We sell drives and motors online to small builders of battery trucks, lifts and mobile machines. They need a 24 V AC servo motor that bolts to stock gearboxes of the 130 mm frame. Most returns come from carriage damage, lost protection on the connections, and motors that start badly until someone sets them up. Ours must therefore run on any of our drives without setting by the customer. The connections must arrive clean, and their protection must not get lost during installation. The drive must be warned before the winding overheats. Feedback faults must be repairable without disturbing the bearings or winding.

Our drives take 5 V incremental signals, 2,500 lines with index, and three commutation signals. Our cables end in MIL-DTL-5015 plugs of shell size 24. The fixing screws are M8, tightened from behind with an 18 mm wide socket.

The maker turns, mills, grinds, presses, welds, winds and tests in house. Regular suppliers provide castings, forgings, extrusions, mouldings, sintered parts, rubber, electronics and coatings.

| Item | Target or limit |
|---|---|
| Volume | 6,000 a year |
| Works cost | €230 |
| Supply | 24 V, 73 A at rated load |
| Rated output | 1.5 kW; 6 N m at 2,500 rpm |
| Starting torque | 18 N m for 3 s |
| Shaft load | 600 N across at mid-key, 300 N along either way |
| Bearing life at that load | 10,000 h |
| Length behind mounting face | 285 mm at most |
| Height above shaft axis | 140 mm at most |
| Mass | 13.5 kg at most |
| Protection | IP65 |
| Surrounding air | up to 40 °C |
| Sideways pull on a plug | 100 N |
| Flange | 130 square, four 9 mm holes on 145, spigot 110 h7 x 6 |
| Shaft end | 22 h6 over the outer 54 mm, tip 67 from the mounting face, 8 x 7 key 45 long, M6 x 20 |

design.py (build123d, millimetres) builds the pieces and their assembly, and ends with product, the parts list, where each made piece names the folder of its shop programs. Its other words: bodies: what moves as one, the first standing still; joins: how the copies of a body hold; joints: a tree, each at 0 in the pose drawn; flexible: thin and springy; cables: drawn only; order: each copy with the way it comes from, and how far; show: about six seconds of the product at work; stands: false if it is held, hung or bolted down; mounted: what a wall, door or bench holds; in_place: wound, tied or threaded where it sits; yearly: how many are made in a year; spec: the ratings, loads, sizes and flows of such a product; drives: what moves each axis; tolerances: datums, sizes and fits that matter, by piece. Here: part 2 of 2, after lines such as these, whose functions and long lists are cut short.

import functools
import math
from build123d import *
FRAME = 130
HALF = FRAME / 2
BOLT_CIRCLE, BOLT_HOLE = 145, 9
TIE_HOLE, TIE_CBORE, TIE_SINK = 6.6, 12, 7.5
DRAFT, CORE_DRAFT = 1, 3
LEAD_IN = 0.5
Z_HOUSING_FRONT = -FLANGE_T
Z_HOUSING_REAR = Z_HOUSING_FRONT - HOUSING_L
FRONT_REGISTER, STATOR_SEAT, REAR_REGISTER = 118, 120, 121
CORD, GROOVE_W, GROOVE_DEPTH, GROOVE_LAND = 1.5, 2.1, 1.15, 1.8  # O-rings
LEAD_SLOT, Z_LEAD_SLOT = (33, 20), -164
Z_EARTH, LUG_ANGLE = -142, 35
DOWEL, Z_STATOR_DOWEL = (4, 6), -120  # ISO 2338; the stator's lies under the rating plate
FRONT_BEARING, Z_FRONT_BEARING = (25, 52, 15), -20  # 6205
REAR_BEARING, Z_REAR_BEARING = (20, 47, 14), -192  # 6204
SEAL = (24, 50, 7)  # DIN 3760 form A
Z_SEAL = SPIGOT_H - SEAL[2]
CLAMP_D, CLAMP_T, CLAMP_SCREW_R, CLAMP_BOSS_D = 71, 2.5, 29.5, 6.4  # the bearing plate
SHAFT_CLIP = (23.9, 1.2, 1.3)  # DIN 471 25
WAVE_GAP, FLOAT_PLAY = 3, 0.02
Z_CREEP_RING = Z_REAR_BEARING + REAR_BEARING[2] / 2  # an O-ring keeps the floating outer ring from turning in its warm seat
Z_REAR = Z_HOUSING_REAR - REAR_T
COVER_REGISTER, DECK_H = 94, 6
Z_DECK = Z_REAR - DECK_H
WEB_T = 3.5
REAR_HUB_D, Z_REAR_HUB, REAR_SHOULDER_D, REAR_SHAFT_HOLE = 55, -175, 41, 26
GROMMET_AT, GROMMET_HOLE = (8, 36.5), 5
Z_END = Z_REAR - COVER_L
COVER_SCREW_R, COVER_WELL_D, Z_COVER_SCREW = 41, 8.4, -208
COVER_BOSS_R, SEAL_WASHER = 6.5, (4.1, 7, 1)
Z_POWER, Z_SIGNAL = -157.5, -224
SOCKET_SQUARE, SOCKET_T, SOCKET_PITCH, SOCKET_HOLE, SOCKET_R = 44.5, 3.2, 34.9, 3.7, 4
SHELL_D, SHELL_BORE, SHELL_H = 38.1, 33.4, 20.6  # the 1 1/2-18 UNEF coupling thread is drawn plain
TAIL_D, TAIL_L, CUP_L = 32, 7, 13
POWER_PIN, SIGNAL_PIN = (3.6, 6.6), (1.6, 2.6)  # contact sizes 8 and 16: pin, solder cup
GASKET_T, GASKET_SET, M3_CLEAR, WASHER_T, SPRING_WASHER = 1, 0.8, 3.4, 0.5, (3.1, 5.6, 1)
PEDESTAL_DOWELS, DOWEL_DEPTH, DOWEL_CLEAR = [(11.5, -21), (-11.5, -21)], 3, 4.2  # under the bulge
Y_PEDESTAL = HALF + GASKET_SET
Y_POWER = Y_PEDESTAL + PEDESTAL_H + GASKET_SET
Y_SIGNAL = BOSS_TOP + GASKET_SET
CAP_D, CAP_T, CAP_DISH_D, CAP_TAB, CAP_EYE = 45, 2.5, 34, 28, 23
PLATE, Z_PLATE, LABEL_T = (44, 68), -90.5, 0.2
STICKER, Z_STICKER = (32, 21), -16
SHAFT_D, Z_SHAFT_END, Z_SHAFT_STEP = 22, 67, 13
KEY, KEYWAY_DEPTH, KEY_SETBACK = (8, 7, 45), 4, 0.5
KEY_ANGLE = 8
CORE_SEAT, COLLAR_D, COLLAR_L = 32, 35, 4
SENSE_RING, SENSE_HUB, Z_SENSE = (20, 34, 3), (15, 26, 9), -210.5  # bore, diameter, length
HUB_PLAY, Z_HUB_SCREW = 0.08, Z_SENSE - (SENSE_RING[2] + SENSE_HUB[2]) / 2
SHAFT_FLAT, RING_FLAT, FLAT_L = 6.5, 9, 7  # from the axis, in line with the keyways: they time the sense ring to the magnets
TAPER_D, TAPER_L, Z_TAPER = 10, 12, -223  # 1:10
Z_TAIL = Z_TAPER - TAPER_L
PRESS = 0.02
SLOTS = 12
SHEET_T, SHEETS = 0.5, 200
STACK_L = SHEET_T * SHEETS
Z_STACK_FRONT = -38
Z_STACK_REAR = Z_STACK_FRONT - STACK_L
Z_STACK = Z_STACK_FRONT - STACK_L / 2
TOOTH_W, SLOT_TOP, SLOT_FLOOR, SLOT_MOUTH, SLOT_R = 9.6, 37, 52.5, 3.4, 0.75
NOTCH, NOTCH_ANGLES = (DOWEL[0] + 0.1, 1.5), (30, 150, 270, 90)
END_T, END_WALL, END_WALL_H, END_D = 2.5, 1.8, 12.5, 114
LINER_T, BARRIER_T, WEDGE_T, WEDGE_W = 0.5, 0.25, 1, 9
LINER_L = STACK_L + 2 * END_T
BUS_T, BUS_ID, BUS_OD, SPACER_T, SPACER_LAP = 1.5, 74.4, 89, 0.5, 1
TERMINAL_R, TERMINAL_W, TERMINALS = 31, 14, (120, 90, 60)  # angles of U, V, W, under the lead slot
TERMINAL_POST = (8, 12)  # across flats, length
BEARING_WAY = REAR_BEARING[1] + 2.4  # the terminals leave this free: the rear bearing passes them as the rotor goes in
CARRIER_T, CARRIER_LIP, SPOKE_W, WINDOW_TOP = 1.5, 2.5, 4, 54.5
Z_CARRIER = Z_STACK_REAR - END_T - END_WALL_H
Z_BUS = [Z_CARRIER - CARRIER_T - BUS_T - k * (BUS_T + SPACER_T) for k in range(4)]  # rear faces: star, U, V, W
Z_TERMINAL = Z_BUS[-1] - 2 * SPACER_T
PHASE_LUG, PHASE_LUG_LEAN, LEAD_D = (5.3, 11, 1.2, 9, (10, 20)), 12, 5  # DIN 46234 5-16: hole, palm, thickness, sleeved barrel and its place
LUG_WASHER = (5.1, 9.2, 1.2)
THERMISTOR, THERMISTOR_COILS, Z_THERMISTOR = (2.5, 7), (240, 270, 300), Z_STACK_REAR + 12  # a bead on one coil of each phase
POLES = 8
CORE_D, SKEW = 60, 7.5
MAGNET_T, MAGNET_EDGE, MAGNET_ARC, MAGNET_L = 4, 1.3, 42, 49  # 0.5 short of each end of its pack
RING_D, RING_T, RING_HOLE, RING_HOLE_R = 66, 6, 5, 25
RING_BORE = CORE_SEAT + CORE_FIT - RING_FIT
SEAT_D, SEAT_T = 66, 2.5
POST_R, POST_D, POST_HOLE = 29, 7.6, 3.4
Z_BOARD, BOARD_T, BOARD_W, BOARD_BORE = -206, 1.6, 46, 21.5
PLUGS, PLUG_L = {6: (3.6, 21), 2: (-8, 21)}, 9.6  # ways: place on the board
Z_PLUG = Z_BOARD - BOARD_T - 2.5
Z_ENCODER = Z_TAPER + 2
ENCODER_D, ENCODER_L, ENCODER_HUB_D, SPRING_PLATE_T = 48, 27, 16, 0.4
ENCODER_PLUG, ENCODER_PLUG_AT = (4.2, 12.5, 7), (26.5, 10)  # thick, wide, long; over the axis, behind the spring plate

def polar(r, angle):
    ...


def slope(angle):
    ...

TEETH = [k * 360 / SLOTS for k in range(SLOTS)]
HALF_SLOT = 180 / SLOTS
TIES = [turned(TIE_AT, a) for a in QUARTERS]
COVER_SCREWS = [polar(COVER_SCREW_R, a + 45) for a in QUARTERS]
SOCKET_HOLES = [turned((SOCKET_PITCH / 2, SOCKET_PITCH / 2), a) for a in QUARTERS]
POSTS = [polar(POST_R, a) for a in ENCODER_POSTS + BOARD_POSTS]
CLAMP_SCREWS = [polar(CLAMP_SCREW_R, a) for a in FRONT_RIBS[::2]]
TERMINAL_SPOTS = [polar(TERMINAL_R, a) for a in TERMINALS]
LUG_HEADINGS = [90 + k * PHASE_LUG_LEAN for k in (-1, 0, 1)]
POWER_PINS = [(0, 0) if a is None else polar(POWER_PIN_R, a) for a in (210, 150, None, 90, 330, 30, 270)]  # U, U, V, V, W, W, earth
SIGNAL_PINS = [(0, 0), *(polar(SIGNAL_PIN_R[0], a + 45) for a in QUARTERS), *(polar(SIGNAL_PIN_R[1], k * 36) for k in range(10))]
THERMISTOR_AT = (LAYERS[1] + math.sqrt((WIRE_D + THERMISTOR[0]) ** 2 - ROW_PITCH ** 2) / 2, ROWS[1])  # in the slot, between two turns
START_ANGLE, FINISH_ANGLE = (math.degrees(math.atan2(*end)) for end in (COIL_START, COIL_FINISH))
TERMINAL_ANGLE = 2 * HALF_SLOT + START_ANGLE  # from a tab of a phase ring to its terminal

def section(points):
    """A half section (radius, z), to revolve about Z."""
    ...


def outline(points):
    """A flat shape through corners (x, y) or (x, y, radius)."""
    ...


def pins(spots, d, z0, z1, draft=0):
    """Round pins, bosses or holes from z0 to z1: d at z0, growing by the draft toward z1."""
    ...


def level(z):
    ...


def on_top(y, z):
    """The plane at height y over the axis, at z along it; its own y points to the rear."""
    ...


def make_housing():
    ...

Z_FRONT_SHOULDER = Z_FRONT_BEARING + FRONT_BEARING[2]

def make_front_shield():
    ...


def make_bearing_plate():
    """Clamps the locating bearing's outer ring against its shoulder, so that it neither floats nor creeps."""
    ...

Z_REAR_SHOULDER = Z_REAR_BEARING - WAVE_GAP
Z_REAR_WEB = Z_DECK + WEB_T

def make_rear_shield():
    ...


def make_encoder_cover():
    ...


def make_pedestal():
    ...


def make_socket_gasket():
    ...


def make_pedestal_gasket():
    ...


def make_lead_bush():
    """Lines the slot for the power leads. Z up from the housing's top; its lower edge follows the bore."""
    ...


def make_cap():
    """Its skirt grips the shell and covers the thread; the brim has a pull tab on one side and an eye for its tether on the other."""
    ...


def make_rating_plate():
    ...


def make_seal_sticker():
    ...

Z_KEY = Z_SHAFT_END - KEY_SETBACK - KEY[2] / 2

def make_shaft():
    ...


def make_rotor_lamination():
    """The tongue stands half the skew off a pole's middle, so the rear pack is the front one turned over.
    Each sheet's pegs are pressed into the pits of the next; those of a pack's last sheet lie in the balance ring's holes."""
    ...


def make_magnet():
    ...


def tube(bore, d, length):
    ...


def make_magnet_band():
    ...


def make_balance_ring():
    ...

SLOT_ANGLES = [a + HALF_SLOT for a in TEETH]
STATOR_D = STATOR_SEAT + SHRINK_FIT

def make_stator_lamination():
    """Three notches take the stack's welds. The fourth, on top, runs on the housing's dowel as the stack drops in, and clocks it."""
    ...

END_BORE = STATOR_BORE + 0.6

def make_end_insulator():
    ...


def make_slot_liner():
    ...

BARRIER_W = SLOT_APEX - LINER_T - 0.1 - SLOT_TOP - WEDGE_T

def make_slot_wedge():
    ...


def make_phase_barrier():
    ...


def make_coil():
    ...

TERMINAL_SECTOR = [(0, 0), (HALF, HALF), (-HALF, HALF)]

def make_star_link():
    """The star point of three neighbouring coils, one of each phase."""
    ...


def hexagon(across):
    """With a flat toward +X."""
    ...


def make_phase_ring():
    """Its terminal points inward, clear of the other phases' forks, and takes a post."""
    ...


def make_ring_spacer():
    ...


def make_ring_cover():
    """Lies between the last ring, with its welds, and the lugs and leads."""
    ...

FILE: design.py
def make_bus_carrier():
    """Its floor's front face is z = 0; a lip centres it on the end insulator, a collar centres the rings, and three sockets take the posts' torque."""
    inner, collar, rim, back = END_BORE / 2, BUS_ID / 2 - 0.2, END_D / 2, -CARRIER_T
    height = Z_CARRIER - Z_BUS[-1] + SPACER_T
    side = lambda y: y * slope(HALF_SLOT) - SPOKE_W / 2
    window = [(way * side(y), y, 2) for way, y in ((1, BUS_OD / 2), (1, WINDOW_TOP), (-1, WINDOW_TOP), (-1, BUS_OD / 2))]
    with BuildPart() as part:
        revolve(section([(inner, back), (collar, back), (collar - 0.15, -height), (inner + 0.2, -height)]), Axis.Z)
        extrude(level(-height) * outline(TERMINAL_SECTOR), height, taper=DRAFT, mode=Mode.SUBTRACT)
        revolve(section([(inner + 0.05, 0), (rim - 0.1, 0), (rim, CARRIER_LIP), (rim + 1.3, CARRIER_LIP), (rim + 1.5, back), (inner, back)]), Axis.Z)
        with BuildSketch(level(back)):
            SlotArc(Edge.make_three_point_arc(*TERMINAL_SPOTS), TERMINAL_W + 1)
        extrude(amount=CARRIER_T)
        add(pins(TERMINAL_SPOTS, TERMINAL_W, CARRIER_LIP, 0, DRAFT))
        add(pins([(0, 0)], BEARING_WAY, back, CARRIER_LIP, DRAFT), mode=Mode.SUBTRACT)
        for spot, a in zip(TERMINAL_SPOTS, TERMINALS):
            extrude(Pos(*spot, CARRIER_LIP) * Rot(0, 0, a) * -hexagon(TERMINAL_POST[0] + 0.1), CARRIER_LIP - back, taper=-DRAFT, mode=Mode.SUBTRACT)
        with BuildSketch():
            with Locations(*[Rot(0, 0, a) for a in SLOT_ANGLES]):
                add(outline(window))
        extrude(amount=back, mode=Mode.SUBTRACT)
    return part.part


# ---- Feedback ----
def make_encoder_seat():
    """Keeps the shield's heat from board and encoder. Z points to the rear from the deck; a lip pilots it in the shaft hole."""
    with BuildPart() as part:
        revolve(section([(REAR_SHAFT_HOLE / 2 - 2.2, -2), (REAR_SHAFT_HOLE / 2 - 0.2, -2), (REAR_SHAFT_HOLE / 2 - 0.1, 0), (SEAT_D / 2 + 0.3, 0),
                         (SEAT_D / 2 + 0.2, SEAT_T), (REAR_SHAFT_HOLE / 2 - 2, SEAT_T)]), Axis.Z)
        for spots, height in ((POSTS[:2], Z_DECK - Z_ENCODER), (POSTS[2:], Z_DECK - Z_BOARD)):
            add(pins(spots, POST_D, height, SEAT_T, DRAFT))
            add(pins(spots, POST_HOLE, height, 0, DRAFT), mode=Mode.SUBTRACT)
    return part.part


HUB_RIM = [((SENSE_RING[0] - 0.06) / 2 - 0.3, 0), ((SENSE_RING[0] - 0.06) / 2, -0.3), ((SENSE_RING[0] - 0.06) / 2, -SENSE_RING[2]),
           (SENSE_HUB[1] / 2, -SENSE_RING[2]), (SENSE_HUB[1] / 2, -SENSE_HUB[2])]
HUB_FLAT = RING_FLAT - 0.03
HUB_BORE = [(SENSE_HUB[0] / 2 + 0.3, 0), (SENSE_HUB[0] / 2, -0.3), (SENSE_HUB[0] / 2, -SENSE_HUB[2])]


def make_sense_hub():
    """Carries the sense ring on a flat, in line with the set screw that bears on the shaft's flat."""
    with BuildPart() as part:
        revolve(section([*HUB_RIM, *HUB_BORE[::-1]]), Axis.Z)
        with BuildSketch(on_top(HUB_FLAT, -SENSE_RING[2] / 2)):
            Rectangle(SENSE_RING[0], SENSE_RING[2])
        extrude(amount=RING_FLAT, mode=Mode.SUBTRACT)
        add([on_top(0, Z_HUB_SCREW - Z_SENSE) * hole for hole in pins([(0, 0)], 3, 0, SENSE_HUB[1])], mode=Mode.SUBTRACT)
    return part.part


def make_hall_board():
    """The component side faces the rear."""
    with BuildPart() as part:
        with BuildSketch():
            Circle(SEAT_D / 2)
            Rectangle(BOARD_W, SEAT_D, mode=Mode.INTERSECT)
            Circle(BOARD_BORE / 2, mode=Mode.SUBTRACT)
            with Locations(*POSTS[2:]):
                Circle(3.2 / 2, mode=Mode.SUBTRACT)
        extrude(amount=BOARD_T)
    return part.part


# ---- Bought parts ----
def plug_section(grip):
    """Of the encoder's plug, with its polarising rib."""
    thick, wide, _ = ENCODER_PLUG
    with BuildSketch(Plane.YZ) as sketch:
        Rectangle(thick + grip, wide + grip)
        with Locations((thick / 2, 0)):
            Rectangle(1.4, 3)
    return sketch.sketch


def make_encoder_plug():
    with BuildPart() as part:
        extrude(plug_section(PRESS), ENCODER_PLUG[2])
    return part.part


def make_encoder_body():
    """Z points to the rear from the spring plate's face."""
    with BuildPart() as part:
        with BuildSketch():
            SlotCenterToCenter(2 * POST_R, 9)
            Circle(ENCODER_D / 2 - 6)
            with Locations(*POSTS[:2]):
                Circle(POST_HOLE / 2, mode=Mode.SUBTRACT)
        extrude(amount=SPRING_PLATE_T)
        revolve(section([(0, 0), (14, 0), (14, 1.5), (ENCODER_D / 2, 1.5), (ENCODER_D / 2, 16), (ENCODER_D / 2 - 1, 16), (ENCODER_D / 2 - 1, ENCODER_L - 1),
                         (ENCODER_D / 2 - 2, ENCODER_L), (0, ENCODER_L)]), Axis.Z)
        with Locations((3, ENCODER_PLUG_AT[0] - 1, ENCODER_PLUG_AT[1])):
            Box(14, ENCODER_PLUG[0] + 5, ENCODER_PLUG[1] + 2)
        extrude(Pos(0, *ENCODER_PLUG_AT) * plug_section(0), ENCODER_PLUG[2], dir=(-1, 0, 0), mode=Mode.SUBTRACT)
        add(pins([(0, 0)], ENCODER_HUB_D + 0.06, 0, ENCODER_L), mode=Mode.SUBTRACT)
    return part.part


HUB_WEB = (Z_ENCODER - Z_TAIL + 1.5, Z_ENCODER - Z_TAIL + 6)


def make_encoder_hub():
    mouth, r = Z_ENCODER - Z_TAPER, ENCODER_HUB_D / 2
    with BuildPart() as part:
        revolve(section([(TAPER_D / 2, mouth), (r, mouth), (r, ENCODER_L - 1), (4, ENCODER_L - 1), (4, HUB_WEB[1]), (2.25, HUB_WEB[1]), (2.25, HUB_WEB[0]),
                         (TAPER_D / 2 - (HUB_WEB[0] - mouth) / 20, HUB_WEB[0])]), Axis.Z)
    return part.part


def make_sense_ring():
    """Magnetised with the middle of a pole on its flat."""
    bore, d, length = SENSE_RING
    with BuildPart() as part:
        with BuildSketch():
            Circle(d / 2)
            Circle(bore / 2, mode=Mode.SUBTRACT)
            with Locations((0, RING_FLAT)):
                Rectangle(bore / 2, 2, align=(Align.CENTER, Align.MIN))
        extrude(amount=length)
    return part.part


BALL_D, RACE_DEPTH, RING_WALL = 7.9, 1.4, 4.3


def ball_track(size, play):
    """The ring that the balls sweep."""
    return Solid.make_torus(size[0] / 2 + RING_WALL - RACE_DEPTH + BALL_D / 2, BALL_D / 2 + play, Plane.XY.offset(size[2] / 2))


def make_inner_ring(size):
    with BuildPart() as part:
        add(tube(size[0], size[0] + 2 * RING_WALL, size[2]))
        chamfer(part.edges().filter_by(GeomType.CIRCLE), 0.3)
        add(ball_track(size, 0.03), mode=Mode.SUBTRACT)
    return part.part


def make_outer_ring(size):
    """With the balls and both seals, which lie back from the faces."""
    bore, d, width = size
    r0, r1 = bore / 2 + RING_WALL + 0.1, d / 2 - RING_WALL
    with BuildPart() as part:
        revolve(section([(r0, 0.6), (r1, 0.6), (r1, 0), (d / 2 - 0.3, 0), (d / 2, 0.3), (d / 2, width - 0.3), (d / 2 - 0.3, width), (r1, width), (r1, width - 0.6),
                         (r0, width - 0.6), (r0, width - 1.8), (r1, width - 1.8), (r1, 1.8), (r0, 1.8)]), Axis.Z)
        add(ball_track(size, 0))
    return part.part


def make_lip_seal():
    """Its open side, with the garter spring round the lip, faces outward."""
    r0, r1, width = SEAL[0] / 2, SEAL[1] / 2, SEAL[2]
    with BuildPart() as part:
        revolve(section([(r0 + 1.2, 0), (r1 - 0.5, 0), (r1 + 0.05, 0.8), (r1 + 0.05, width - 0.4), (r1 - 0.4, width), (r1 - 2.2, width), (r1 - 2.6, 2.2), (r0 + 3, 2.2),
                         (r0 + 2.6, 6.6), (r0 + 1, 6.6), (r0 - 0.15, 5.2), (r0 + 1.2, 2.5)]), Axis.Z)
        with Locations((0, 0, 5)):
            Torus(r0 + 3, 1)
    return part.part


def make_shaft_circlip():
    groove_d, thickness, _ = SHAFT_CLIP
    r, band = groove_d / 2, 3
    with BuildPart() as part:
        with BuildSketch():
            Circle(r + band)
            Circle(r, mode=Mode.SUBTRACT)
            with Locations(*[(x, -math.sqrt((r + band - 0.6) ** 2 - x * x)) for x in (-5, 5)]):
                Circle(band / 2 + 0.5)
                Circle(1, mode=Mode.SUBTRACT)
            with Locations((0, -r)):
                Rectangle(4, 4 * band, mode=Mode.SUBTRACT)
        extrude(amount=thickness)
    return part.part


def make_wave_washer():
    """Four waves, free 1 taller than their gap; drawn nearly as fitted, 0.15 into each seat."""
    rise = (WAVE_GAP + 0.3 - 0.5) / 2
    rims = [Edge.make_spline([Vector(*polar(r, a), rise - 0.15 + rise * math.cos(math.radians(4 * a))) for a in range(0, 360, 15)], periodic=True)
            for r in (REAR_BEARING[1] / 2 - 3.5, REAR_BEARING[1] / 2 - 0.3)]
    with BuildPart() as part:
        extrude(Face.make_surface_from_curves(*rims), 0.5, dir=(0, 0, 1))
    return part.part


def make_o_ring(register_d):
    with BuildPart() as part:
        Torus((register_d - CORD) / 2, CORD / 2)
    return part.part


def make_key():
    with BuildPart() as part:
        with BuildSketch():
            SlotOverall(KEY[2], KEY[0] + PRESS, rotation=90)
        extrude(amount=KEY[1])
        chamfer(part.edges().filter_by(Plane.XY), 0.3)
    return part.part


def socket(spots, pin_d):
    """Flange, shell with its key, and insert; z = 0 is the flange's seat."""
    with BuildPart() as part:
        with BuildSketch():
            RectangleRounded(SOCKET_SQUARE, SOCKET_SQUARE, SOCKET_R)
            with Locations(*SOCKET_HOLES):
                Circle(SOCKET_HOLE / 2, mode=Mode.SUBTRACT)
        extrude(amount=SOCKET_T)
        top = SOCKET_T + SHELL_H
        revolve(section([(0, -TAIL_L), (TAIL_D / 2, -TAIL_L), (TAIL_D / 2, 1), (SHELL_D / 2, 1), (SHELL_D / 2, top - LEAD_IN), (SHELL_D / 2 - LEAD_IN, top),
                         (SHELL_BORE / 2, top), (SHELL_BORE / 2, SOCKET_T + 3), (0, SOCKET_T + 3)]), Axis.Z)
        with Locations((0, SHELL_BORE / 2, SOCKET_T)):
            Box(2.5, 3, SHELL_H - 1, align=(Align.CENTER, Align.CENTER, Align.MIN))
        add(pins(spots, pin_d, -TAIL_L, top), mode=Mode.SUBTRACT)
    return part.part


def contact(pin_d, cup_d):
    tip = SOCKET_T + SHELL_H - 3
    with BuildPart() as part:
        revolve(section([(0, tip), (pin_d / 4, tip), (pin_d / 2, tip - pin_d / 2), (pin_d / 2, -TAIL_L), (cup_d / 2, -TAIL_L), (cup_d / 2, -CUP_L), (0, -CUP_L)]), Axis.Z)
    return part.part


EARTH_LUG = (4.3, 8, 0.8, 4.6, (5.5, 11.5))


def lug(hole, palm, thickness, barrel_d, barrel):
    """A ring terminal; barrel: from and to, from the screw along X."""
    with BuildPart() as part:
        with BuildSketch():
            Circle(palm / 2)
            Rectangle(barrel[1], 0.65 * barrel_d, align=(Align.MIN, Align.CENTER))
            Circle(hole / 2, mode=Mode.SUBTRACT)
        extrude(amount=thickness)
        with BuildSketch(Plane.YZ.offset(barrel[0])):
            with Locations((0, barrel_d / 2 + 0.1)):
                Circle(barrel_d / 2)
        extrude(amount=barrel[1] - barrel[0])
    return part.part


def make_terminal_post():
    with BuildPart() as part:
        extrude(hexagon(TERMINAL_POST[0]), TERMINAL_POST[1])
        add(pins([(0, 0)], 5, 0, TERMINAL_POST[1]), mode=Mode.SUBTRACT)
    return part.part


def make_dowel():
    with BuildPart() as part:
        Cylinder(DOWEL[0] / 2, DOWEL[1], align=(Align.CENTER, Align.CENTER, Align.MIN))
        chamfer(part.edges().filter_by(GeomType.CIRCLE), 0.4)
    return part.part


def make_thermistor():
    with BuildPart() as part:
        Cylinder(THERMISTOR[0] / 2, THERMISTOR[1], align=(Align.CENTER, Align.CENTER, Align.MAX))
        fillet(part.edges().filter_by(GeomType.CIRCLE), 0.5)
    return part.part


def make_grommet():
    r = GROMMET_HOLE / 2
    with BuildPart() as part:
        revolve(section([(1.3, -1), (r + 0.8, -1), (r + 0.8, 0), (r, 0), (r, WEB_T), (r + 0.8, WEB_T), (r + 0.8, WEB_T + 1), (1.3, WEB_T + 1)]), Axis.Z)
    return part.part


def make_plug(ways):
    """A JST PH side-entry header with its keyed plug in it; the wires leave toward +Y."""
    with BuildPart() as part:
        Box(2 * ways + 1.9, 7.6, 4.8, align=(Align.CENTER, Align.MIN, Align.MIN))
        with Locations((0, 7.6, 0.4)):
            Box(2 * ways + 1.8, 2, 4.2, align=(Align.CENTER, Align.MIN, Align.MIN))
    return part.part


def screw(d, length, head_d, head_h, key, dome=0):
    with BuildPart() as part:
        crown = [(head_d / 2, head_h - dome), (head_d / 2 - dome, head_h)] if dome else [(head_d / 2, head_h - d / 10), (head_d / 2 - d / 10, head_h)]
        revolve(section([(0, -length), (0.4 * d, -length), (d / 2, d / 10 - length), (d / 2, 0), (head_d / 2, 0), *crown, (0, head_h)]), Axis.Z)
        with BuildSketch(level(head_h)):
            RegularPolygon(key / 2, 6, major_radius=False)
        extrude(amount=-0.55 * head_h, mode=Mode.SUBTRACT)
    return part.part


def cap_screw(d, length):
    """ISO 4762."""
    head_d, key = {3: (5.5, 2.5), 4: (7, 3), 6: (10, 5)}[d]
    return screw(d, length, head_d, d, key)


def button_screw(d, length):
    """ISO 7380."""
    return screw(d, length, 1.9 * d, 0.55 * d, {3: 2, 5: 3}[d], 0.43 * d)


def set_screw(d, length):
    """ISO 4026."""
    with BuildPart() as part:
        revolve(section([(0, 0), (d / 2, 0), (d / 2, d / 8 - length), (3 * d / 8, -length), (0, -length)]), Axis.Z)
        with BuildSketch():
            RegularPolygon(d / 4, 6, major_radius=False)
        extrude(amount=-0.6 * d, mode=Mode.SUBTRACT)
    return part.part


MOTOR = Plane(origin=(0, 0, HALF), x_dir=(0, 1, 0), z_dir=(1, 0, 0)).location
ROTOR = MOTOR * Rot(0, 0, KEY_ANGLE)
OVER = Rot(0, 180, 0)  # faces the rear, top still up


def top(y, z):
    return MOTOR * on_top(y, z).location


if __name__ == "__main__":
    stator_sheet, rotor_sheet, insulator, coil, magnet = make_stator_lamination(), make_rotor_lamination(), make_end_insulator(), make_coil(), make_magnet()
    liner, wedge, barrier, phase_ring, spacer = make_slot_liner(), make_slot_wedge(), make_phase_barrier(), make_phase_ring(), make_ring_spacer()
    balance_ring, gasket, cap = make_balance_ring(), make_socket_gasket(), make_cap()
    m6, cover_screw, power_screw, signal_screw = cap_screw(6, 20), cap_screw(4, 16), cap_screw(3, 45), button_screw(3, 8)
    seat_screw, board_screw, power_pin, signal_pin = cap_screw(3, 25), cap_screw(3, 12), contact(*POWER_PIN), contact(*SIGNAL_PIN)
    star_link, washer, sealing_washer = make_star_link(), tube(3.2, 7, WASHER_T), tube(*SEAL_WASHER)
    dowel, thermistor, post, phase_lug = make_dowel(), make_thermistor(), make_terminal_post(), lug(*PHASE_LUG)
    spring_washer, lug_washer, lug_screw, plate_screw = tube(*SPRING_WASHER), tube(*LUG_WASHER), button_screw(5, 10), cap_screw(3, 10)
    on_posts = [MOTOR * Pos(*spot, Z_TERMINAL) * Rot(0, 0, a) * Rot(180, 0, 0) for spot, a in zip(TERMINAL_SPOTS, LUG_HEADINGS)]
    on_board, squeezed = MOTOR * Pos(0, 0, Z_BOARD - BOARD_T) * OVER, (GASKET_T + GASKET_SET) / 2
    o_ring_z = GROOVE_LAND + GROOVE_W / 2
    assembly = Compound(children=[
        MOTOR * make_housing(),  # Housing-1
        MOTOR * make_front_shield(),  # Front shield-1
        MOTOR * make_rear_shield(),  # Rear shield-1
        MOTOR * make_encoder_cover(),  # Encoder cover-1
        top(HALF, Z_LEAD_SLOT) * make_lead_bush(),  # Lead bush-1
        top(Y_PEDESTAL, Z_POWER) * make_pedestal(),  # Pedestal-1
        top(Y_PEDESTAL - squeezed, Z_POWER) * make_pedestal_gasket(),  # Pedestal gasket-1
        top(Y_POWER - squeezed, Z_POWER) * gasket,  # Socket gasket-1
        top(Y_SIGNAL - squeezed, Z_SIGNAL) * gasket,  # Socket gasket-2
        top(Y_POWER, Z_POWER) * socket(POWER_PINS, POWER_PIN[0]),  # Power socket-1
        top(Y_SIGNAL, Z_SIGNAL) * socket(SIGNAL_PINS, SIGNAL_PIN[0]),  # Signal socket-1
        *[top(Y_POWER, Z_POWER) * Pos(*spot) * power_pin for spot in POWER_PINS],  # Power contact
        *[top(Y_SIGNAL, Z_SIGNAL) * Pos(*spot) * signal_pin for spot in SIGNAL_PINS],  # Signal contact
        top(Y_POWER + SOCKET_T + SHELL_H, Z_POWER) * cap,  # Cap-1
        top(Y_SIGNAL + SOCKET_T + SHELL_H, Z_SIGNAL) * cap,  # Cap-2
        top(HALF, Z_PLATE) * make_rating_plate(),  # Rating plate-1
        top(HALF, Z_STICKER) * make_seal_sticker(),  # Seal sticker-1
        *[MOTOR * Pos(0, 0, Z_STACK_REAR + k * SHEET_T) * stator_sheet for k in range(SHEETS)],  # Stator lamination
        MOTOR * Pos(0, 0, Z_STACK_FRONT) * insulator,  # End insulator-1
        MOTOR * Pos(0, 0, Z_STACK_REAR) * OVER * insulator,  # End insulator-2
        *[MOTOR * Rot(0, 0, a) * Pos(0, 0, Z_STACK - LINER_L / 2) * liner for a in SLOT_ANGLES],  # Slot liner
        *[MOTOR * Rot(0, 0, a) * on_top(SLOT_TOP, Z_STACK).location * wedge for a in SLOT_ANGLES],  # Slot wedge
        *[MOTOR * Rot(0, 0, a) * on_top(SLOT_TOP + WEDGE_T + BARRIER_W / 2, Z_STACK).location * Rot(0, 90, 0) * Pos(0, 0, -BARRIER_T / 2) * barrier for a in SLOT_ANGLES],  # Phase barrier
        *[MOTOR * Rot(0, 0, a) * coil for a in TEETH],  # Coil
        MOTOR * Pos(0, 0, Z_CARRIER) * make_bus_carrier(),  # Bus carrier-1
        *[MOTOR * Pos(0, 0, Z_BUS[0]) * Rot(0, 0, a - FINISH_ANGLE) * star_link for a in TEETH[1::3]],  # Star link
        *[MOTOR * Pos(0, 0, z) * Rot(0, 0, a - TERMINAL_ANGLE) * phase_ring for z, a in zip(Z_BUS[1:], TERMINALS)],  # Phase ring
        *[MOTOR * Pos(0, 0, z + BUS_T) * spacer for z in Z_BUS[1:]],  # Ring spacer
        MOTOR * Pos(0, 0, Z_BUS[-1] - SPACER_T) * make_ring_cover(),  # Ring cover-1
        *[MOTOR * Pos(*spot, Z_TERMINAL) * Rot(0, 0, a) * post for spot, a in zip(TERMINAL_SPOTS, TERMINALS)],  # Terminal post
        *[place * phase_lug for place in on_posts],  # Phase lug
        *[place * Pos(0, 0, PHASE_LUG[2]) * lug_washer for place in on_posts],  # Lug washer
        *[place * Pos(0, 0, PHASE_LUG[2] + LUG_WASHER[2]) * lug_screw for place in on_posts],  # Lug screw
        *[MOTOR * Rot(0, 0, a) * Pos(*THERMISTOR_AT, Z_THERMISTOR) * thermistor for a in THERMISTOR_COILS],  # Thermistor
        *[place * dowel for place in (top(STATOR_SEAT / 2 - NOTCH[1] + 0.3, Z_STATOR_DOWEL), *(top(HALF - DOWEL_DEPTH, Z_POWER) * Pos(*spot) for spot in PEDESTAL_DOWELS))],  # Dowel
        ROTOR * make_shaft(),  # Shaft-1
        ROTOR * on_top(SHAFT_D / 2 - KEYWAY_DEPTH, Z_KEY).location * make_key(),  # Key-1
        *[ROTOR * Pos(0, 0, Z_STACK_FRONT - (k + 1) * SHEET_T) * rotor_sheet for k in range(SHEETS // 2)],  # Rotor lamination
        *[ROTOR * Pos(0, 0, Z_STACK - k * SHEET_T) * OVER * rotor_sheet for k in range(SHEETS // 2)],  # Rotor lamination
        *[ROTOR * Pos(0, 0, z + (STACK_L / 2 - MAGNET_L) / 2) * Rot(0, 0, k * 360 / POLES + skew) * magnet for z, skew in ((Z_STACK, SKEW / 2), (Z_STACK_REAR, -SKEW / 2)) for k in range(POLES)],  # Magnet
        ROTOR * Pos(0, 0, Z_STACK_REAR) * make_magnet_band(),  # Magnet band-1
        *[ROTOR * Pos(0, 0, z) * balance_ring for z in (Z_STACK_FRONT, Z_STACK_REAR - RING_T)],  # Balance ring
        MOTOR * Pos(0, 0, Z_FRONT_BEARING) * make_inner_ring(FRONT_BEARING),  # Front bearing inner-1
        MOTOR * Pos(0, 0, Z_FRONT_BEARING) * make_outer_ring(FRONT_BEARING),  # Front bearing outer-1
        MOTOR * Pos(0, 0, Z_REAR_BEARING) * make_inner_ring(REAR_BEARING),  # Rear bearing inner-1
        MOTOR * Pos(0, 0, Z_REAR_BEARING) * make_outer_ring(REAR_BEARING),  # Rear bearing outer-1
        MOTOR * Pos(0, 0, Z_FRONT_BEARING - CLAMP_T) * make_bearing_plate(),  # Bearing plate-1
        *[MOTOR * Pos(*spot, Z_FRONT_BEARING - CLAMP_T) * OVER * plate_screw for spot in CLAMP_SCREWS],  # Plate screw
        MOTOR * Pos(0, 0, Z_FRONT_SHOULDER) * make_shaft_circlip(),  # Shaft circlip-1
        MOTOR * Pos(0, 0, Z_REAR_SHOULDER) * make_wave_washer(),  # Wave washer-1
        MOTOR * Pos(0, 0, Z_SEAL) * make_lip_seal(),  # Lip seal-1
        MOTOR * Pos(0, 0, Z_HOUSING_FRONT - o_ring_z) * make_o_ring(FRONT_REGISTER),  # Front O-ring-1
        MOTOR * Pos(0, 0, Z_HOUSING_REAR + o_ring_z) * make_o_ring(REAR_REGISTER),  # Rear O-ring-1
        MOTOR * Pos(0, 0, Z_REAR - o_ring_z) * make_o_ring(COVER_REGISTER),  # Cover O-ring-1
        MOTOR * Pos(0, 0, Z_CREEP_RING) * make_o_ring(REAR_BEARING[1] + 2 * CORD),  # Creep O-ring-1
        MOTOR * Pos(*GROMMET_AT, Z_DECK) * make_grommet(),  # Grommet-1
        MOTOR * Pos(0, 0, Z_DECK) * OVER * make_encoder_seat(),  # Encoder seat-1
        MOTOR * Pos(0, 0, Z_BOARD) * OVER * make_hall_board(),  # Hall board-1
        on_board * Pos(*PLUGS[6]) * make_plug(6),  # Hall plug-1
        on_board * Pos(*PLUGS[2]) * make_plug(2),  # Thermistor plug-1
        ROTOR * Pos(0, 0, Z_SENSE - SENSE_RING[2]) * make_sense_ring(),  # Sense ring-1
        ROTOR * Pos(0, 0, Z_SENSE) * make_sense_hub(),  # Sense hub-1
        ROTOR * on_top(SHAFT_FLAT + 5, Z_HUB_SCREW).location * set_screw(3, 5),  # Hub screw-1
        MOTOR * Pos(0, 0, Z_ENCODER) * OVER * make_encoder_body(),  # Encoder body-1
        ROTOR * Pos(0, 0, Z_ENCODER) * OVER * make_encoder_hub(),  # Encoder hub-1
        MOTOR * Pos(0, ENCODER_PLUG_AT[0], Z_ENCODER - ENCODER_PLUG_AT[1]) * make_encoder_plug(),  # Encoder plug-1
        top(HALF, Z_EARTH) * tube(4.3, 8, WASHER_T),  # Earth washer-1
        top(HALF + WASHER_T, Z_EARTH) * Rot(0, 0, LUG_ANGLE) * lug(*EARTH_LUG),  # Earth lug-1
        top(HALF + WASHER_T + EARTH_LUG[2], Z_EARTH) * cap_screw(4, 6),  # Earth screw-1
        *[MOTOR * Pos(*spot, -TIE_SINK) * m6 for spot in TIES],  # Shield screw
        *[MOTOR * Pos(*spot, Z_REAR) * OVER * m6 for spot in TIES],  # Shield screw
        *[MOTOR * Pos(*spot, Z_COVER_SCREW) * OVER * sealing_washer for spot in COVER_SCREWS],  # Sealing washer
        *[MOTOR * Pos(*spot, Z_COVER_SCREW - SEAL_WASHER[2]) * OVER * cover_screw for spot in COVER_SCREWS],  # Cover screw
        *[top(Y_POWER + SOCKET_T, Z_POWER) * Pos(*spot) * washer for spot in SOCKET_HOLES],  # Washer
        *[top(Y_POWER + SOCKET_T + WASHER_T, Z_POWER) * Pos(*spot) * spring_washer for spot in SOCKET_HOLES],  # Spring washer
        *[top(Y_POWER + SOCKET_T + WASHER_T + SPRING_WASHER[2], Z_POWER) * Pos(*spot) * power_screw for spot in SOCKET_HOLES],  # Pedestal screw
        *[top(Y_SIGNAL + SOCKET_T, Z_SIGNAL) * Pos(*spot) * signal_screw for spot in SOCKET_HOLES],  # Socket screw
        *[MOTOR * Pos(*spot, Z_ENCODER - SPRING_PLATE_T) * OVER * seat_screw for spot in POSTS[:2]],  # Seat screw
        *[MOTOR * Pos(*spot, Z_BOARD - BOARD_T) * OVER * board_screw for spot in POSTS[2:]],  # Board screw
        ROTOR * Pos(0, 0, Z_ENCODER - HUB_WEB[1]) * OVER * cover_screw,  # Encoder screw-1
    ])


def at(x, y, z):
    """A point of the motor's own frame in the product's."""
    return [z, x, y + HALF]


def copies(name, count):
    return [f"{name}-{k + 1}" for k in range(count)]


def put(names, way, travel):
    return {"put": [names] if isinstance(names, str) else names, "from": way, "travel": travel}


def cable(d, finish, first, points, last):
    """Through points of the motor's own frame; first and last are its headings at the ends."""
    chords = [(Vector(b) - Vector(a)).normalized() for a, b in zip(points, points[1:])]
    ways = [Vector(first), *(a + b for a, b in zip(chords, chords[1:])), Vector(last)]
    return {"d": d, "finish": finish, "through": [["frame", at(*p), [w.Z, w.X, w.Y]] for p, w in zip(points, map(Vector.normalized, ways))]}


def round_axis(*points):
    """Places given as (radius, angle, z)."""
    return [(*polar(r, angle), z) for r, angle, z in points]


def cup(y, z, pin):
    """The end of a contact's solder cup."""
    return pin[0], y - CUP_L, z - pin[1]


def phase_lead(k):
    """Two leads share each lug, and rise straight from it through the bush to their own contacts; they have no slack that could reach the rotor."""
    phase, barrel_end = k // 2, PHASE_LUG[4][1]
    heading = Vector(*polar(1, LUG_HEADINGS[phase]))
    start = Vector(*TERMINAL_SPOTS[phase], Z_TERMINAL - (k % 2 + 0.5) * LEAD_D) + heading * barrel_end
    return cable(LEAD_D, ("red rubber", "blue rubber", "black rubber")[phase], heading - (0, 0, (0.12, 0, 0.12)[phase]), [tuple(start), cup(Y_POWER, Z_POWER, POWER_PINS[k])], UPWARD)


def earth_lead(*way):
    """One turn inside the pedestal, through places (x, y, z); it pays out while the socket is lifted."""
    x, behind = polar(EARTH_LUG[4][1], LUG_ANGLE)
    return cable(3.2, "green rubber", (x, 0, -behind), [(x, HALF + WASHER_T + EARTH_LUG[3] / 2, Z_EARTH - behind), *way, cup(Y_POWER, Z_POWER, POWER_PINS[-1])], UPWARD)


def signal_lead(d, finish, start, heading, pin, *way):
    """Soldered to the socket on the bench, and plugged in while the cover is off; its turn round the encoder closes up as the cover goes on.
    Its cores fan out to their contacts; the sheath is drawn to one of them."""
    return cable(d, finish, heading, [start, *round_axis(*way), cup(Y_SIGNAL, Z_SIGNAL, pin)], UPWARD)


def out_of_slot(bead, side):
    """One of a bead's two wires, as (radius, angle, z): along the slot, and out between two forks."""
    r, angle = math.hypot(*THERMISTOR_AT) + 0.6 * side, THERMISTOR_COILS[bead] + math.degrees(math.atan2(*THERMISTOR_AT[::-1]))
    return [(r, angle, Z_THERMISTOR - THERMISTOR[1]), (r, angle - 0.8, Z_CARRIER), (r, angle - 0.8, Z_BUS[-1] + 1)]


def thermistor_link(bead):
    first, second = out_of_slot(bead, 1), out_of_slot(bead + 1, -1)
    over = (first[0][0], first[0][1] + HALF_SLOT, Z_BUS[-1] - 6)
    return cable(1, "white plastic", REARWARD, round_axis(*first, over, *second[::-1]), FORWARD)

def thermistor_wire(bead, side, *way):
    """Varnished in with the winding as far as the last bead, and drawn taut through the grommet as the rear shield goes on."""
    x, y = GROMMET_AT[0] + 0.7 * side, GROMMET_AT[1]
    return cable(1, "white plastic", REARWARD, [
        *round_axis(*out_of_slot(bead, side), *way, (41 + side, 40, -177), (37 + 0.7 * side, 65, -184)),
        (x, y, Z_REAR_WEB + 5), (x, y, Z_REAR_WEB), (x, y, Z_DECK - 2), (x, y - 0.3, Z_BOARD - 0.5), (-PLUGS[2][0] + side, PLUGS[2][1] + PLUG_L, Z_PLUG)], DOWNWARD)


def tether(y, z):
    """A cord that hangs in a bow from the cap's eye, long enough for the skirt to come off the shell."""
    rim, corner = y + SOCKET_T + SHELL_H, SOCKET_PITCH / 2
    bow = [(CAP_EYE, rim + CAP_T, z), (CAP_EYE + 0.5, rim - 3, z + 0.5), (CAP_EYE + 4, rim - 12, z + 8)]
    loop = [(CAP_EYE + 4, y, z + 7), (CAP_EYE + 5, y - 1, z - 7), (corner + 3.8, y + SOCKET_T + 0.8, z - corner + 1)]  # behind the socket to its rear screw
    return cable(1.6, "black rubber", DOWNWARD, bow + loop, (-1, -0.2, -0.6))


UPWARD, DOWNWARD, FORWARD, REARWARD = (0, 1, 0), (0, -1, 0), (0, 0, 1), (0, 0, -1)
FRONT, REAR, ABOVE = [1, 0, 0], [-1, 0, 0], [0, 0, 1]
STATOR_SHEETS, ROTOR_SHEETS = copies("Stator lamination", SHEETS), copies("Rotor lamination", SHEETS)
COILS, MAGNETS = copies("Coil", SLOTS), copies("Magnet", 2 * POLES)
LINERS, WEDGES, BARRIERS = copies("Slot liner", SLOTS), copies("Slot wedge", SLOTS), copies("Phase barrier", SLOTS)
PACKS = ROTOR_SHEETS[:SHEETS // 2], ROTOR_SHEETS[SHEETS // 2:]
POWER_SOCKET = "sealed flange socket, MIL-DTL-5015 insert 24-10, 7 size 8 contacts of 46 A, two in parallel for each phase: 92 A"
SIGNAL_SOCKET = "sealed flange socket, MIL-DTL-5015 shell 24, 15 contacts of 5 A"
ENCODER = "hollow-shaft optical encoder 48 mm, 2500 lines with index, 5 V 0.8 W, with spring plate"
CAST = {"material": "aluminium A380", "finish": "black paint"}

product = {
    "name": "AC servo motor, 130 frame, 24 V 1.5 kW",
    "yearly": 6000,
    "pieces": {
        "Housing": {"folder": "housing", "material": "aluminium 6063-T6", "finish": "black paint"},
        "Front shield": {"folder": "front_shield", "material": "aluminium A380", "finish": "aluminium"},
        "Rear shield": {"folder": "rear_shield", **CAST},
        "Encoder cover": {"folder": "encoder_cover", **CAST},
        "Pedestal": {"folder": "pedestal", **CAST},
        "Pedestal gasket": {"folder": "pedestal_gasket", "material": "rubber NBR", "finish": "black rubber"},
        "Socket gasket": {"folder": "socket_gasket", "material": "rubber NBR", "finish": "black rubber"},
        "Lead bush": {"folder": "lead_bush", "material": "silicone", "finish": "black rubber"},
        "Cap": {"folder": "cap", "material": "TPE", "finish": "#303030 plastic"},
        "Rating plate": {"folder": "rating_plate", "material": "PET", "finish": "#d0d2d0 plastic"},
        "Seal sticker": {"folder": "seal_sticker", "material": "PET", "finish": "#dcdcd4 plastic"},
        "Stator lamination": {"folder": "stator_lamination", "material": "electrical steel M400-50A", "finish": "steel"},
        "End insulator": {"folder": "end_insulator", "material": "PBT-GF30 V0", "finish": "#e6dfc8 plastic"},
        "Slot liner": {"folder": "slot_liner", "material": "PET", "finish": "white plastic"},
        "Slot wedge": {"folder": "slot_wedge", "material": "PET", "finish": "white plastic"},
        "Phase barrier": {"folder": "phase_barrier", "material": "PET", "finish": "white plastic"},
        "Coil": {"folder": "coil", "material": "copper", "finish": "copper", "flexible": True},
        "Bus carrier": {"folder": "bus_carrier", "material": "PBT-GF30 V0", "finish": "#e6dfc8 plastic"},
        "Star link": {"folder": "star_link", "material": "copper", "finish": "copper"},
        "Phase ring": {"folder": "phase_ring", "material": "copper", "finish": "copper"},
        "Ring spacer": {"folder": "ring_spacer", "material": "PET", "finish": "white plastic"},
        "Ring cover": {"folder": "ring_cover", "material": "PET", "finish": "white plastic"},
        "Bearing plate": {"folder": "bearing_plate", "material": "steel DC01", "finish": "zinc steel"},
        "Shaft": {"folder": "shaft", "material": "steel C45", "finish": "steel"},
        "Rotor lamination": {"folder": "rotor_lamination", "material": "electrical steel M400-50A", "finish": "steel"},
        "Balance ring": {"folder": "balance_ring", "material": "aluminium 6061-T6", "finish": "aluminium"},
        "Sense hub": {"folder": "sense_hub", "material": "aluminium 6061-T6", "finish": "aluminium"},
        "Encoder seat": {"folder": "encoder_seat", "material": "bakelite", "finish": "#5a3420 plastic"},
        "Hall board": {"folder": "hall_board", "material": "FR4", "finish": "green plastic"},
        "Magnet": {"bought": "sintered NdFeB N38SH arc magnet 22 x 4 x 49, nickel plated", "material": "NdFeB", "finish": "nickel", "grams": 26.5},
        "Magnet band": {"bought": "aramid cord in epoxy, wound 0.3 thick", "material": "aramid", "finish": "#c8a838 plastic", "grams": 9},
        "Sense ring": {"bought": "bonded ferrite ring magnet 34 x 20 x 3, D-bore, 8 poles on its face", "material": "ferrite", "finish": "dark grey plastic", "grams": 7},
        "Key": {"bought": "parallel key DIN 6885 A 8x7x45", "material": "steel C45", "finish": "steel", "grams": 19},
        "Front bearing inner": {"bought": "BEARING 6205"},
        "Front bearing outer": {"bought": "BEARING 6205"},
        "Rear bearing inner": {"bought": "BEARING 6204"},
        "Rear bearing outer": {"bought": "BEARING 6204"},
        "Shaft circlip": {"bought": "circlip DIN 471 25x1.2", "material": "spring steel", "finish": "blackened steel", "grams": 2, "flexible": True},
        "Wave washer": {"bought": "wave spring washer 46.4 x 40 x 0.5, free height 4, 125 N at 3", "material": "spring steel", "finish": "blackened steel", "grams": 2, "flexible": True},
        "Lip seal": {"bought": "radial shaft seal 24x50x7 NBR, DIN 3760 form A", "material": "rubber NBR", "finish": "black rubber", "grams": 16},
        "Front O-ring": {"bought": "ORING 115x1.5", "material": "rubber NBR"},
        "Rear O-ring": {"bought": "ORING 118x1.5", "material": "rubber NBR"},
        "Cover O-ring": {"bought": "ORING 91x1.5", "material": "rubber NBR"},
        "Creep O-ring": {"bought": "ORING 47x1.5", "material": "rubber NBR"},
        "Grommet": {"bought": "rubber grommet for a 5 mm hole", "material": "rubber NBR", "finish": "black rubber", "grams": 0.2},
        "Power socket": {"bought": POWER_SOCKET, "material": "aluminium", "finish": "black paint", "grams": 60},
        "Power contact": {"bought": POWER_SOCKET, "material": "brass", "finish": "brass", "grams": 4},
        "Signal socket": {"bought": SIGNAL_SOCKET, "material": "aluminium", "finish": "black paint", "grams": 60},
        "Signal contact": {"bought": SIGNAL_SOCKET, "material": "brass", "finish": "brass", "grams": 0.7},
        "Encoder body": {"bought": ENCODER, "material": "aluminium", "finish": "dark grey plastic", "grams": 90},
        "Encoder hub": {"bought": ENCODER, "material": "stainless steel 304", "finish": "steel", "grams": 30},
        "Encoder plug": {"bought": "keyed wire-to-board plug, 9 ways at 1.25, 1 A", "material": "PA6", "finish": "white plastic", "grams": 0.4},
        "Thermistor": {"bought": "bead of a PTC chain of three, DIN 44082, 130 C", "material": "epoxy", "finish": "blue plastic", "grams": 0.3},
        "Hall plug": {"bought": "JST PH header and plug, 6 ways, 2 A", "material": "PA6", "finish": "white plastic", "grams": 0.8},
        "Thermistor plug": {"bought": "JST PH header and plug, 2 ways, 2 A", "material": "PA6", "finish": "white plastic", "grams": 0.3},
        "Terminal post": {"bought": "hexagon spacer M5 x 12, 8 across flats, tapped through", "material": "brass", "finish": "brass", "grams": 4,
                          "threads": [{"male": False, "d": 5, "pitch": 0.8, "from": [0, 0, 0], "to": [0, 0, TERMINAL_POST[1]]}]},
        "Phase lug": {"bought": "ring terminal DIN 46234 5-16, 100 A, barrel in shrink sleeve", "material": "copper", "finish": "tin", "grams": 4},
        "Lug washer": {"bought": "spring lock washer DIN 127 B 5", "material": "spring steel", "finish": "zinc steel", "grams": 0.4},  # drawn pressed flat
        "Spring washer": {"bought": "spring lock washer DIN 7980 3", "material": "spring steel", "finish": "blackened steel", "grams": 0.1},  # drawn pressed flat
        "Earth lug": {"bought": "ring terminal M4 for 4 mm2", "material": "copper", "finish": "tin", "grams": 1.2},
        "Earth washer": {"bought": "serrated lock washer DIN 6798 A 4.3", "material": "spring steel", "finish": "zinc steel", "grams": 0.15},  # drawn pressed flat
        "Sealing washer": {"bought": "bonded sealing washer M4, 7 x 1, NBR lip", "material": "mild steel S235", "finish": "zinc steel", "grams": 0.15},  # drawn with its lip pressed
        "Washer": {"bought": "ISO7089 M3", "finish": "blackened steel"},
        "Hub screw": {"bought": "ISO4026 M3x5"},
        "Earth screw": {"bought": "ISO4762 M4x6"},
        "Dowel": {"bought": "ISO2338 4x6"},
        "Lug screw": {"bought": "ISO7380 M5x10"},
        "Plate screw": {"bought": "ISO4762 M3x10"},
        "Shield screw": {"bought": "ISO4762 M6x20", "finish": "blackened steel"},
        "Cover screw": {"bought": "ISO4762 M4x16", "finish": "blackened steel"},
        "Pedestal screw": {"bought": "ISO4762 M3x45", "finish": "blackened steel"},
        "Socket screw": {"bought": "ISO7380 M3x8", "finish": "blackened steel"},
        "Seat screw": {"bought": "ISO4762 M3x25"},
        "Board screw": {"bought": "ISO4762 M3x12"},
        "Encoder screw": {"bought": "ISO4762 M4x16"},
    },
    "bodies": {
        "frame": ["Housing-1"],
        "rotor": ["Shaft-1", "Key-1", *ROTOR_SHEETS, *MAGNETS, "Magnet band-1", "Balance ring-1", "Balance ring-2", "Front bearing inner-1", "Rear bearing inner-1",
                  "Shaft circlip-1", "Sense ring-1", "Sense hub-1", "Hub screw-1", "Encoder hub-1", "Encoder screw-1"],
    },
    # Every screw goes in with medium threadlocker; only the threads are listed
    "joins": [
        *[[a, b, "weld"] for a, b in zip(STATOR_SHEETS, STATOR_SHEETS[1:])],  # three TIG seams along the notches, listed sheet by sheet
        # Shrunk in with the housing at 180 C. With the housing at 110 C and its bore at the top of H7, the fit still carries 250 N m.
        *[[sheet, "Housing-1", "press"] for sheet in STATOR_SHEETS],
        ["End insulator-1", STATOR_SHEETS[-1], "glue"], ["End insulator-2", STATOR_SHEETS[0], "glue"], ["Bus carrier-1", "End insulator-2", "glue"],
        *[[liner, "End insulator-1", "glue"] for liner in LINERS],
        *[[wedge, "End insulator-1", "glue"] for wedge in WEDGES],
        *[[barrier, wedge, "glue"] for barrier, wedge in zip(BARRIERS, WEDGES)],
        *[[f"Thermistor-{k + 1}", COILS[TEETH.index(a)], "glue"] for k, a in enumerate(THERMISTOR_COILS)], ["Ring cover-1", "Phase ring-3", "glue"],
        # The coil ends are stripped, and each is welded into its fork by one laser pulse before the next spacer goes on; the nearest plastic along the copper lies 5.5 away
        *[[coil, f"Star link-{k // 3 + 1}", "weld"] for k, coil in enumerate(COILS)],
        *[[coil, f"Phase ring-{(1, 3, 2)[k % 3]}", "weld"] for k, coil in enumerate(COILS)],
        *[[f"Terminal post-{k}", f"Phase ring-{k}", "solder"] for k in (1, 2, 3)],  # silver-brazed on the bench, each at its ring's height
        *[[dowel, "Housing-1", "press"] for dowel in copies("Dowel", 3)],
        *[[a, b, "press"] for pack in PACKS for a, b in zip(pack, pack[1:])],  # interlocked in the die, which counts off packs of 50 +-0.25
        *[[sheet, "Shaft-1", "press"] for sheet in ROTOR_SHEETS],
        ["Balance ring-1", "Shaft-1", "press"], ["Balance ring-2", "Shaft-1", "press"],  # shrunk on at 200 C
        *[[magnet, ROTOR_SHEETS[SHEETS // 4 + k // POLES * SHEETS // 2], "glue"] for k, magnet in enumerate(MAGNETS)],
        ["Magnet band-1", MAGNETS[0], "glue"],
        ["Key-1", "Shaft-1", "press"], ["Front bearing inner-1", "Shaft-1", "press"], ["Rear bearing inner-1", "Shaft-1", "press"],
        ["Shaft circlip-1", "Shaft-1", "snap"], ["Lip seal-1", "Front shield-1", "press"],
        ["Sense ring-1", "Sense hub-1", "glue"], ["Lead bush-1", "Housing-1", "glue"],
        ["Hall plug-1", "Hall board-1", "solder"], ["Thermistor plug-1", "Hall board-1", "solder"],
        ["Encoder plug-1", "Encoder body-1", "press"], ["Cap-1", "Power socket-1", "press"], ["Cap-2", "Signal socket-1", "press"],
        ["Rating plate-1", "Housing-1", "glue"], ["Seal sticker-1", "Housing-1", "glue"],
    ],
    "joints": [{"name": "shaft", "type": "hinge", "on": "frame", "moves": "rotor", "at": at(0, 0, 0), "axis": [1, 0, 0]}],
    "drives": [{"joint": "shaft", "by": ["Coil-1", "Magnet-1"], "rated": 6, "peak": 18, "speed": 15000, "brake": False}],
    # Rails, both from the external drive, which also holds the fuse, contactor and torque-off circuit:
    #   24 V bridge, 73 A (205 A for 3 s) -> power socket, two contacts a phase at 37 A each (103 A for 3 s warms them by about 12 K)
    #             -> two 8.4 mm2 leads -> lug -> post -> phase ring -> 4 coils in parallel -> 4 star links
    #   earth -> power socket -> 4 mm2 lead -> lug, serrated washer and its own screw on a bare spot of the housing
    #   5 V 0.2 A -> signal socket -> encoder plug (screened 8-core cable: 5 V, 0 V, A, B and Z pairs)
    #             -> Hall plug (6-core cable: 5 V, 0 V, Hall U, V, W, thermistors) -> thermistor plug -> three beads in series
    "cables": [
        *map(phase_lead, range(6)),
        earth_lead((15.5, 70, -160), (10.5, 74, -170.5), (-2, 73, -174), (-10.5, 70, -170.5), (-14.5, 68, -162.5), (-12.5, 69, -153.5), (-5, 75, -147.5)),
        signal_lead(4.5, "grey plastic", (ENCODER_PLUG[2], ENCODER_PLUG_AT[0], Z_ENCODER - ENCODER_PLUG_AT[1]), (1, -0.1, -0.2), SIGNAL_PINS[7],
                    (29, 32, -235), (29, 337, -240), (29, 273, -242), (29, 213, -240), (30, 157, -238), (34, 112, -235)),
        signal_lead(3, "black plastic", (-PLUGS[6][0], PLUGS[6][1] + PLUG_L, Z_PLUG), UPWARD, SIGNAL_PINS[4],
                    (44, 100, -219), (40, 112, -233), (27, 154, -228), (30, 223, -229), (29, 290, -229), (29, 355, -229), (30, 45, -226), (40, 79, -222)),
        thermistor_wire(0, -1, (46, 323, -167), (43, 348, -168), (43, 15, -171)), thermistor_link(0), thermistor_link(1), thermistor_wire(2, 1, (48, 21, -169)),
        tether(Y_POWER, Z_POWER), tether(Y_SIGNAL, Z_SIGNAL),
    ],
    "order": [
        *[{"group": f"phase {k}", "steps": [{"put": [f"Phase ring-{k}"]}, put(f"Terminal post-{k}", REAR, 15)]} for k in (1, 2, 3)],
        {"group": "stator", "steps": [
            {"put": STATOR_SHEETS[:1]}, *[put(sheet, FRONT, 2) for sheet in STATOR_SHEETS[1:]],
            put("End insulator-1", FRONT, 10), put("End insulator-2", REAR, 10), put(LINERS, FRONT, 125),
            {"put": COILS, "in_place": "wound"}, put(BARRIERS, FRONT, 125), put(WEDGES, FRONT, 125),
            put("Bus carrier-1", REAR, 20), put(copies("Star link", 4), REAR, 15),
            *[put(piece, REAR, 20) for k in (1, 2, 3) for piece in (f"Ring spacer-{k}", f"@phase {k}")],
            put("Ring cover-1", REAR, 10), put(copies("Thermistor", 3), REAR, 45)]},
        {"put": ["Housing-1"]}, put(copies("Dowel", 3), ABOVE, 10), put("@stator", REAR, 170), put("Lead bush-1", ABOVE, 10),
        {"group": "front shield", "steps": [
            {"put": ["Front shield-1"]}, put(["Front bearing inner-1", "Front bearing outer-1"], REAR, 25),
            put("Bearing plate-1", REAR, 10), put(copies("Plate screw", 4), REAR, 15), put("Front O-ring-1", REAR, 15)]},
        *[{"group": f"pack {k + 1}", "steps": [{"put": pack[:1]}, *[put(sheet, REAR, 2) for sheet in pack[1:]]]} for k, pack in enumerate(PACKS)],
        {"group": "rotor", "steps": [
            {"put": ["Shaft-1"]}, put("Balance ring-1", REAR, 205), put("@pack 1", REAR, 200), put("@pack 2", REAR, 150), put("Balance ring-2", REAR, 100),
            *[put(magnet, [0, *polar(1, KEY_ANGLE + k * 360 / POLES + (SKEW if k < POLES else -SKEW) / 2)], 10) for k, magnet in enumerate(MAGNETS)],
            {"put": ["Magnet band-1"], "in_place": "wound"}, put(["Rear bearing inner-1", "Rear bearing outer-1"], REAR, 60),
            put("@front shield", FRONT, 100), put("Shaft circlip-1", FRONT, 75), put("Lip seal-1", FRONT, 75)]},
        put("@rotor", FRONT, 230), put(copies("Shield screw", 4), FRONT, 30),
        put("Earth washer-1", ABOVE, 5), put("Earth lug-1", ABOVE, 10), put("Earth screw-1", ABOVE, 15),
        put("Pedestal gasket-1", ABOVE, 15), put("Pedestal-1", ABOVE, 15), put("Socket gasket-1", ABOVE, 10),
        # The power socket comes with its six leads and their lugs, which drop through the bush and are screwed down from the open rear end
        put(["Power socket-1", *copies("Power contact", len(POWER_PINS))], ABOVE, 20),
        put(copies("Washer", 4), ABOVE, 5), put(copies("Spring washer", 4), ABOVE, 5), put(copies("Pedestal screw", 4), ABOVE, 50),
        put(copies("Phase lug", 3), REAR, 10), put(copies("Lug washer", 3), REAR, 30), put(copies("Lug screw", 3), REAR, 40),
        {"group": "rear shield", "steps": [
            {"put": ["Rear shield-1"]}, put("Wave washer-1", FRONT, 25), put("Creep O-ring-1", FRONT, 15),
            put("Rear O-ring-1", FRONT, 15), put("Cover O-ring-1", REAR, 10), put("Grommet-1", REAR, 10)]},
        put("@rear shield", REAR, 65), put(copies("Shield screw", 8)[4:], REAR, 25),
        {"group": "board", "steps": [{"put": ["Hall board-1"]}, put(["Hall plug-1", "Thermistor plug-1"], REAR, 10)]},
        put("Encoder seat-1", REAR, 40), put("@board", REAR, 35), put(copies("Board screw", 3), REAR, 35),
        {"group": "sense", "steps": [{"put": ["Sense hub-1"]}, put("Sense ring-1", FRONT, 5)]},
        put("@sense", REAR, 30), put("Hub screw-1", [0, *polar(1, 90 + KEY_ANGLE)], 8),
        put(["Encoder body-1", "Encoder hub-1"], REAR, 20), put("Encoder screw-1", REAR, 25), put(copies("Seat screw", 2), REAR, 55),
        # The signal socket comes with its two leads and their plugs, which pass the boss's bore
        {"group": "cover", "steps": [
            {"put": ["Encoder cover-1"]}, put("Socket gasket-2", ABOVE, 10),
            put(["Signal socket-1", *copies("Signal contact", len(SIGNAL_PINS))], ABOVE, 20), put(copies("Socket screw", 4), ABOVE, 15)]},
        put("Encoder plug-1", [0, 1, 0], 10), put("@cover", REAR, 60), put(copies("Sealing washer", 4), REAR, 55), put(copies("Cover screw", 4), REAR, 70),
        put("Key-1", [0, *polar(1, 90 + KEY_ANGLE)], 10), put(["Rating plate-1", "Seal sticker-1"], ABOVE, 5), put(["Cap-1", "Cap-2"], ABOVE, 25),
    ],
    "show": [{"move": {"shaft": 90}, "seconds": 0.8}, {"move": {"shaft": -90}, "seconds": 1.2}, {"move": {"shaft": 1080}, "seconds": 3, "steady": True}, {"move": {"shaft": 720}, "seconds": 1}],
    "stands": False,  # bolted to its machine by the flange
    "mounted": ["Front shield-1"],
    "tolerances": {  # of the shrink fits
        "Balance ring": {"features": [{"at": [0, -RING_BORE / 2, RING_T / 2], "size": "H7"}]},
        "Rotor lamination": {"features": [{"at": [0, -CORE_SEAT / 2, SHEET_T / 2], "size": [-0.04, 0.03]}]},
        "Stator lamination": {"features": [{"at": [STATOR_D / 2, 0, SHEET_T / 2], "size": [-0.055, 0.055]}]},
    },
    "spec": {
        "grams": 12000, "size": [Z_SHAFT_END - Z_END, FRAME, None], "volts": 24, "watts": 1750, "ip": 65,
        "mates": [["Front shield-1", f"PCD {BOLT_CIRCLE}"], ["Shaft-1", "M6"]],
        "loads": [{"joint": "shaft", "newton_metres": 18}, {"on": "Shaft-1", "newtons": 600, "way": [0, 0, -1], "at": at(0, 0, Z_KEY)},
                  {"on": "Shaft-1", "newtons": 300, "way": [-1, 0, 0], "at": at(0, 0, Z_SHAFT_END)}],
    },
}
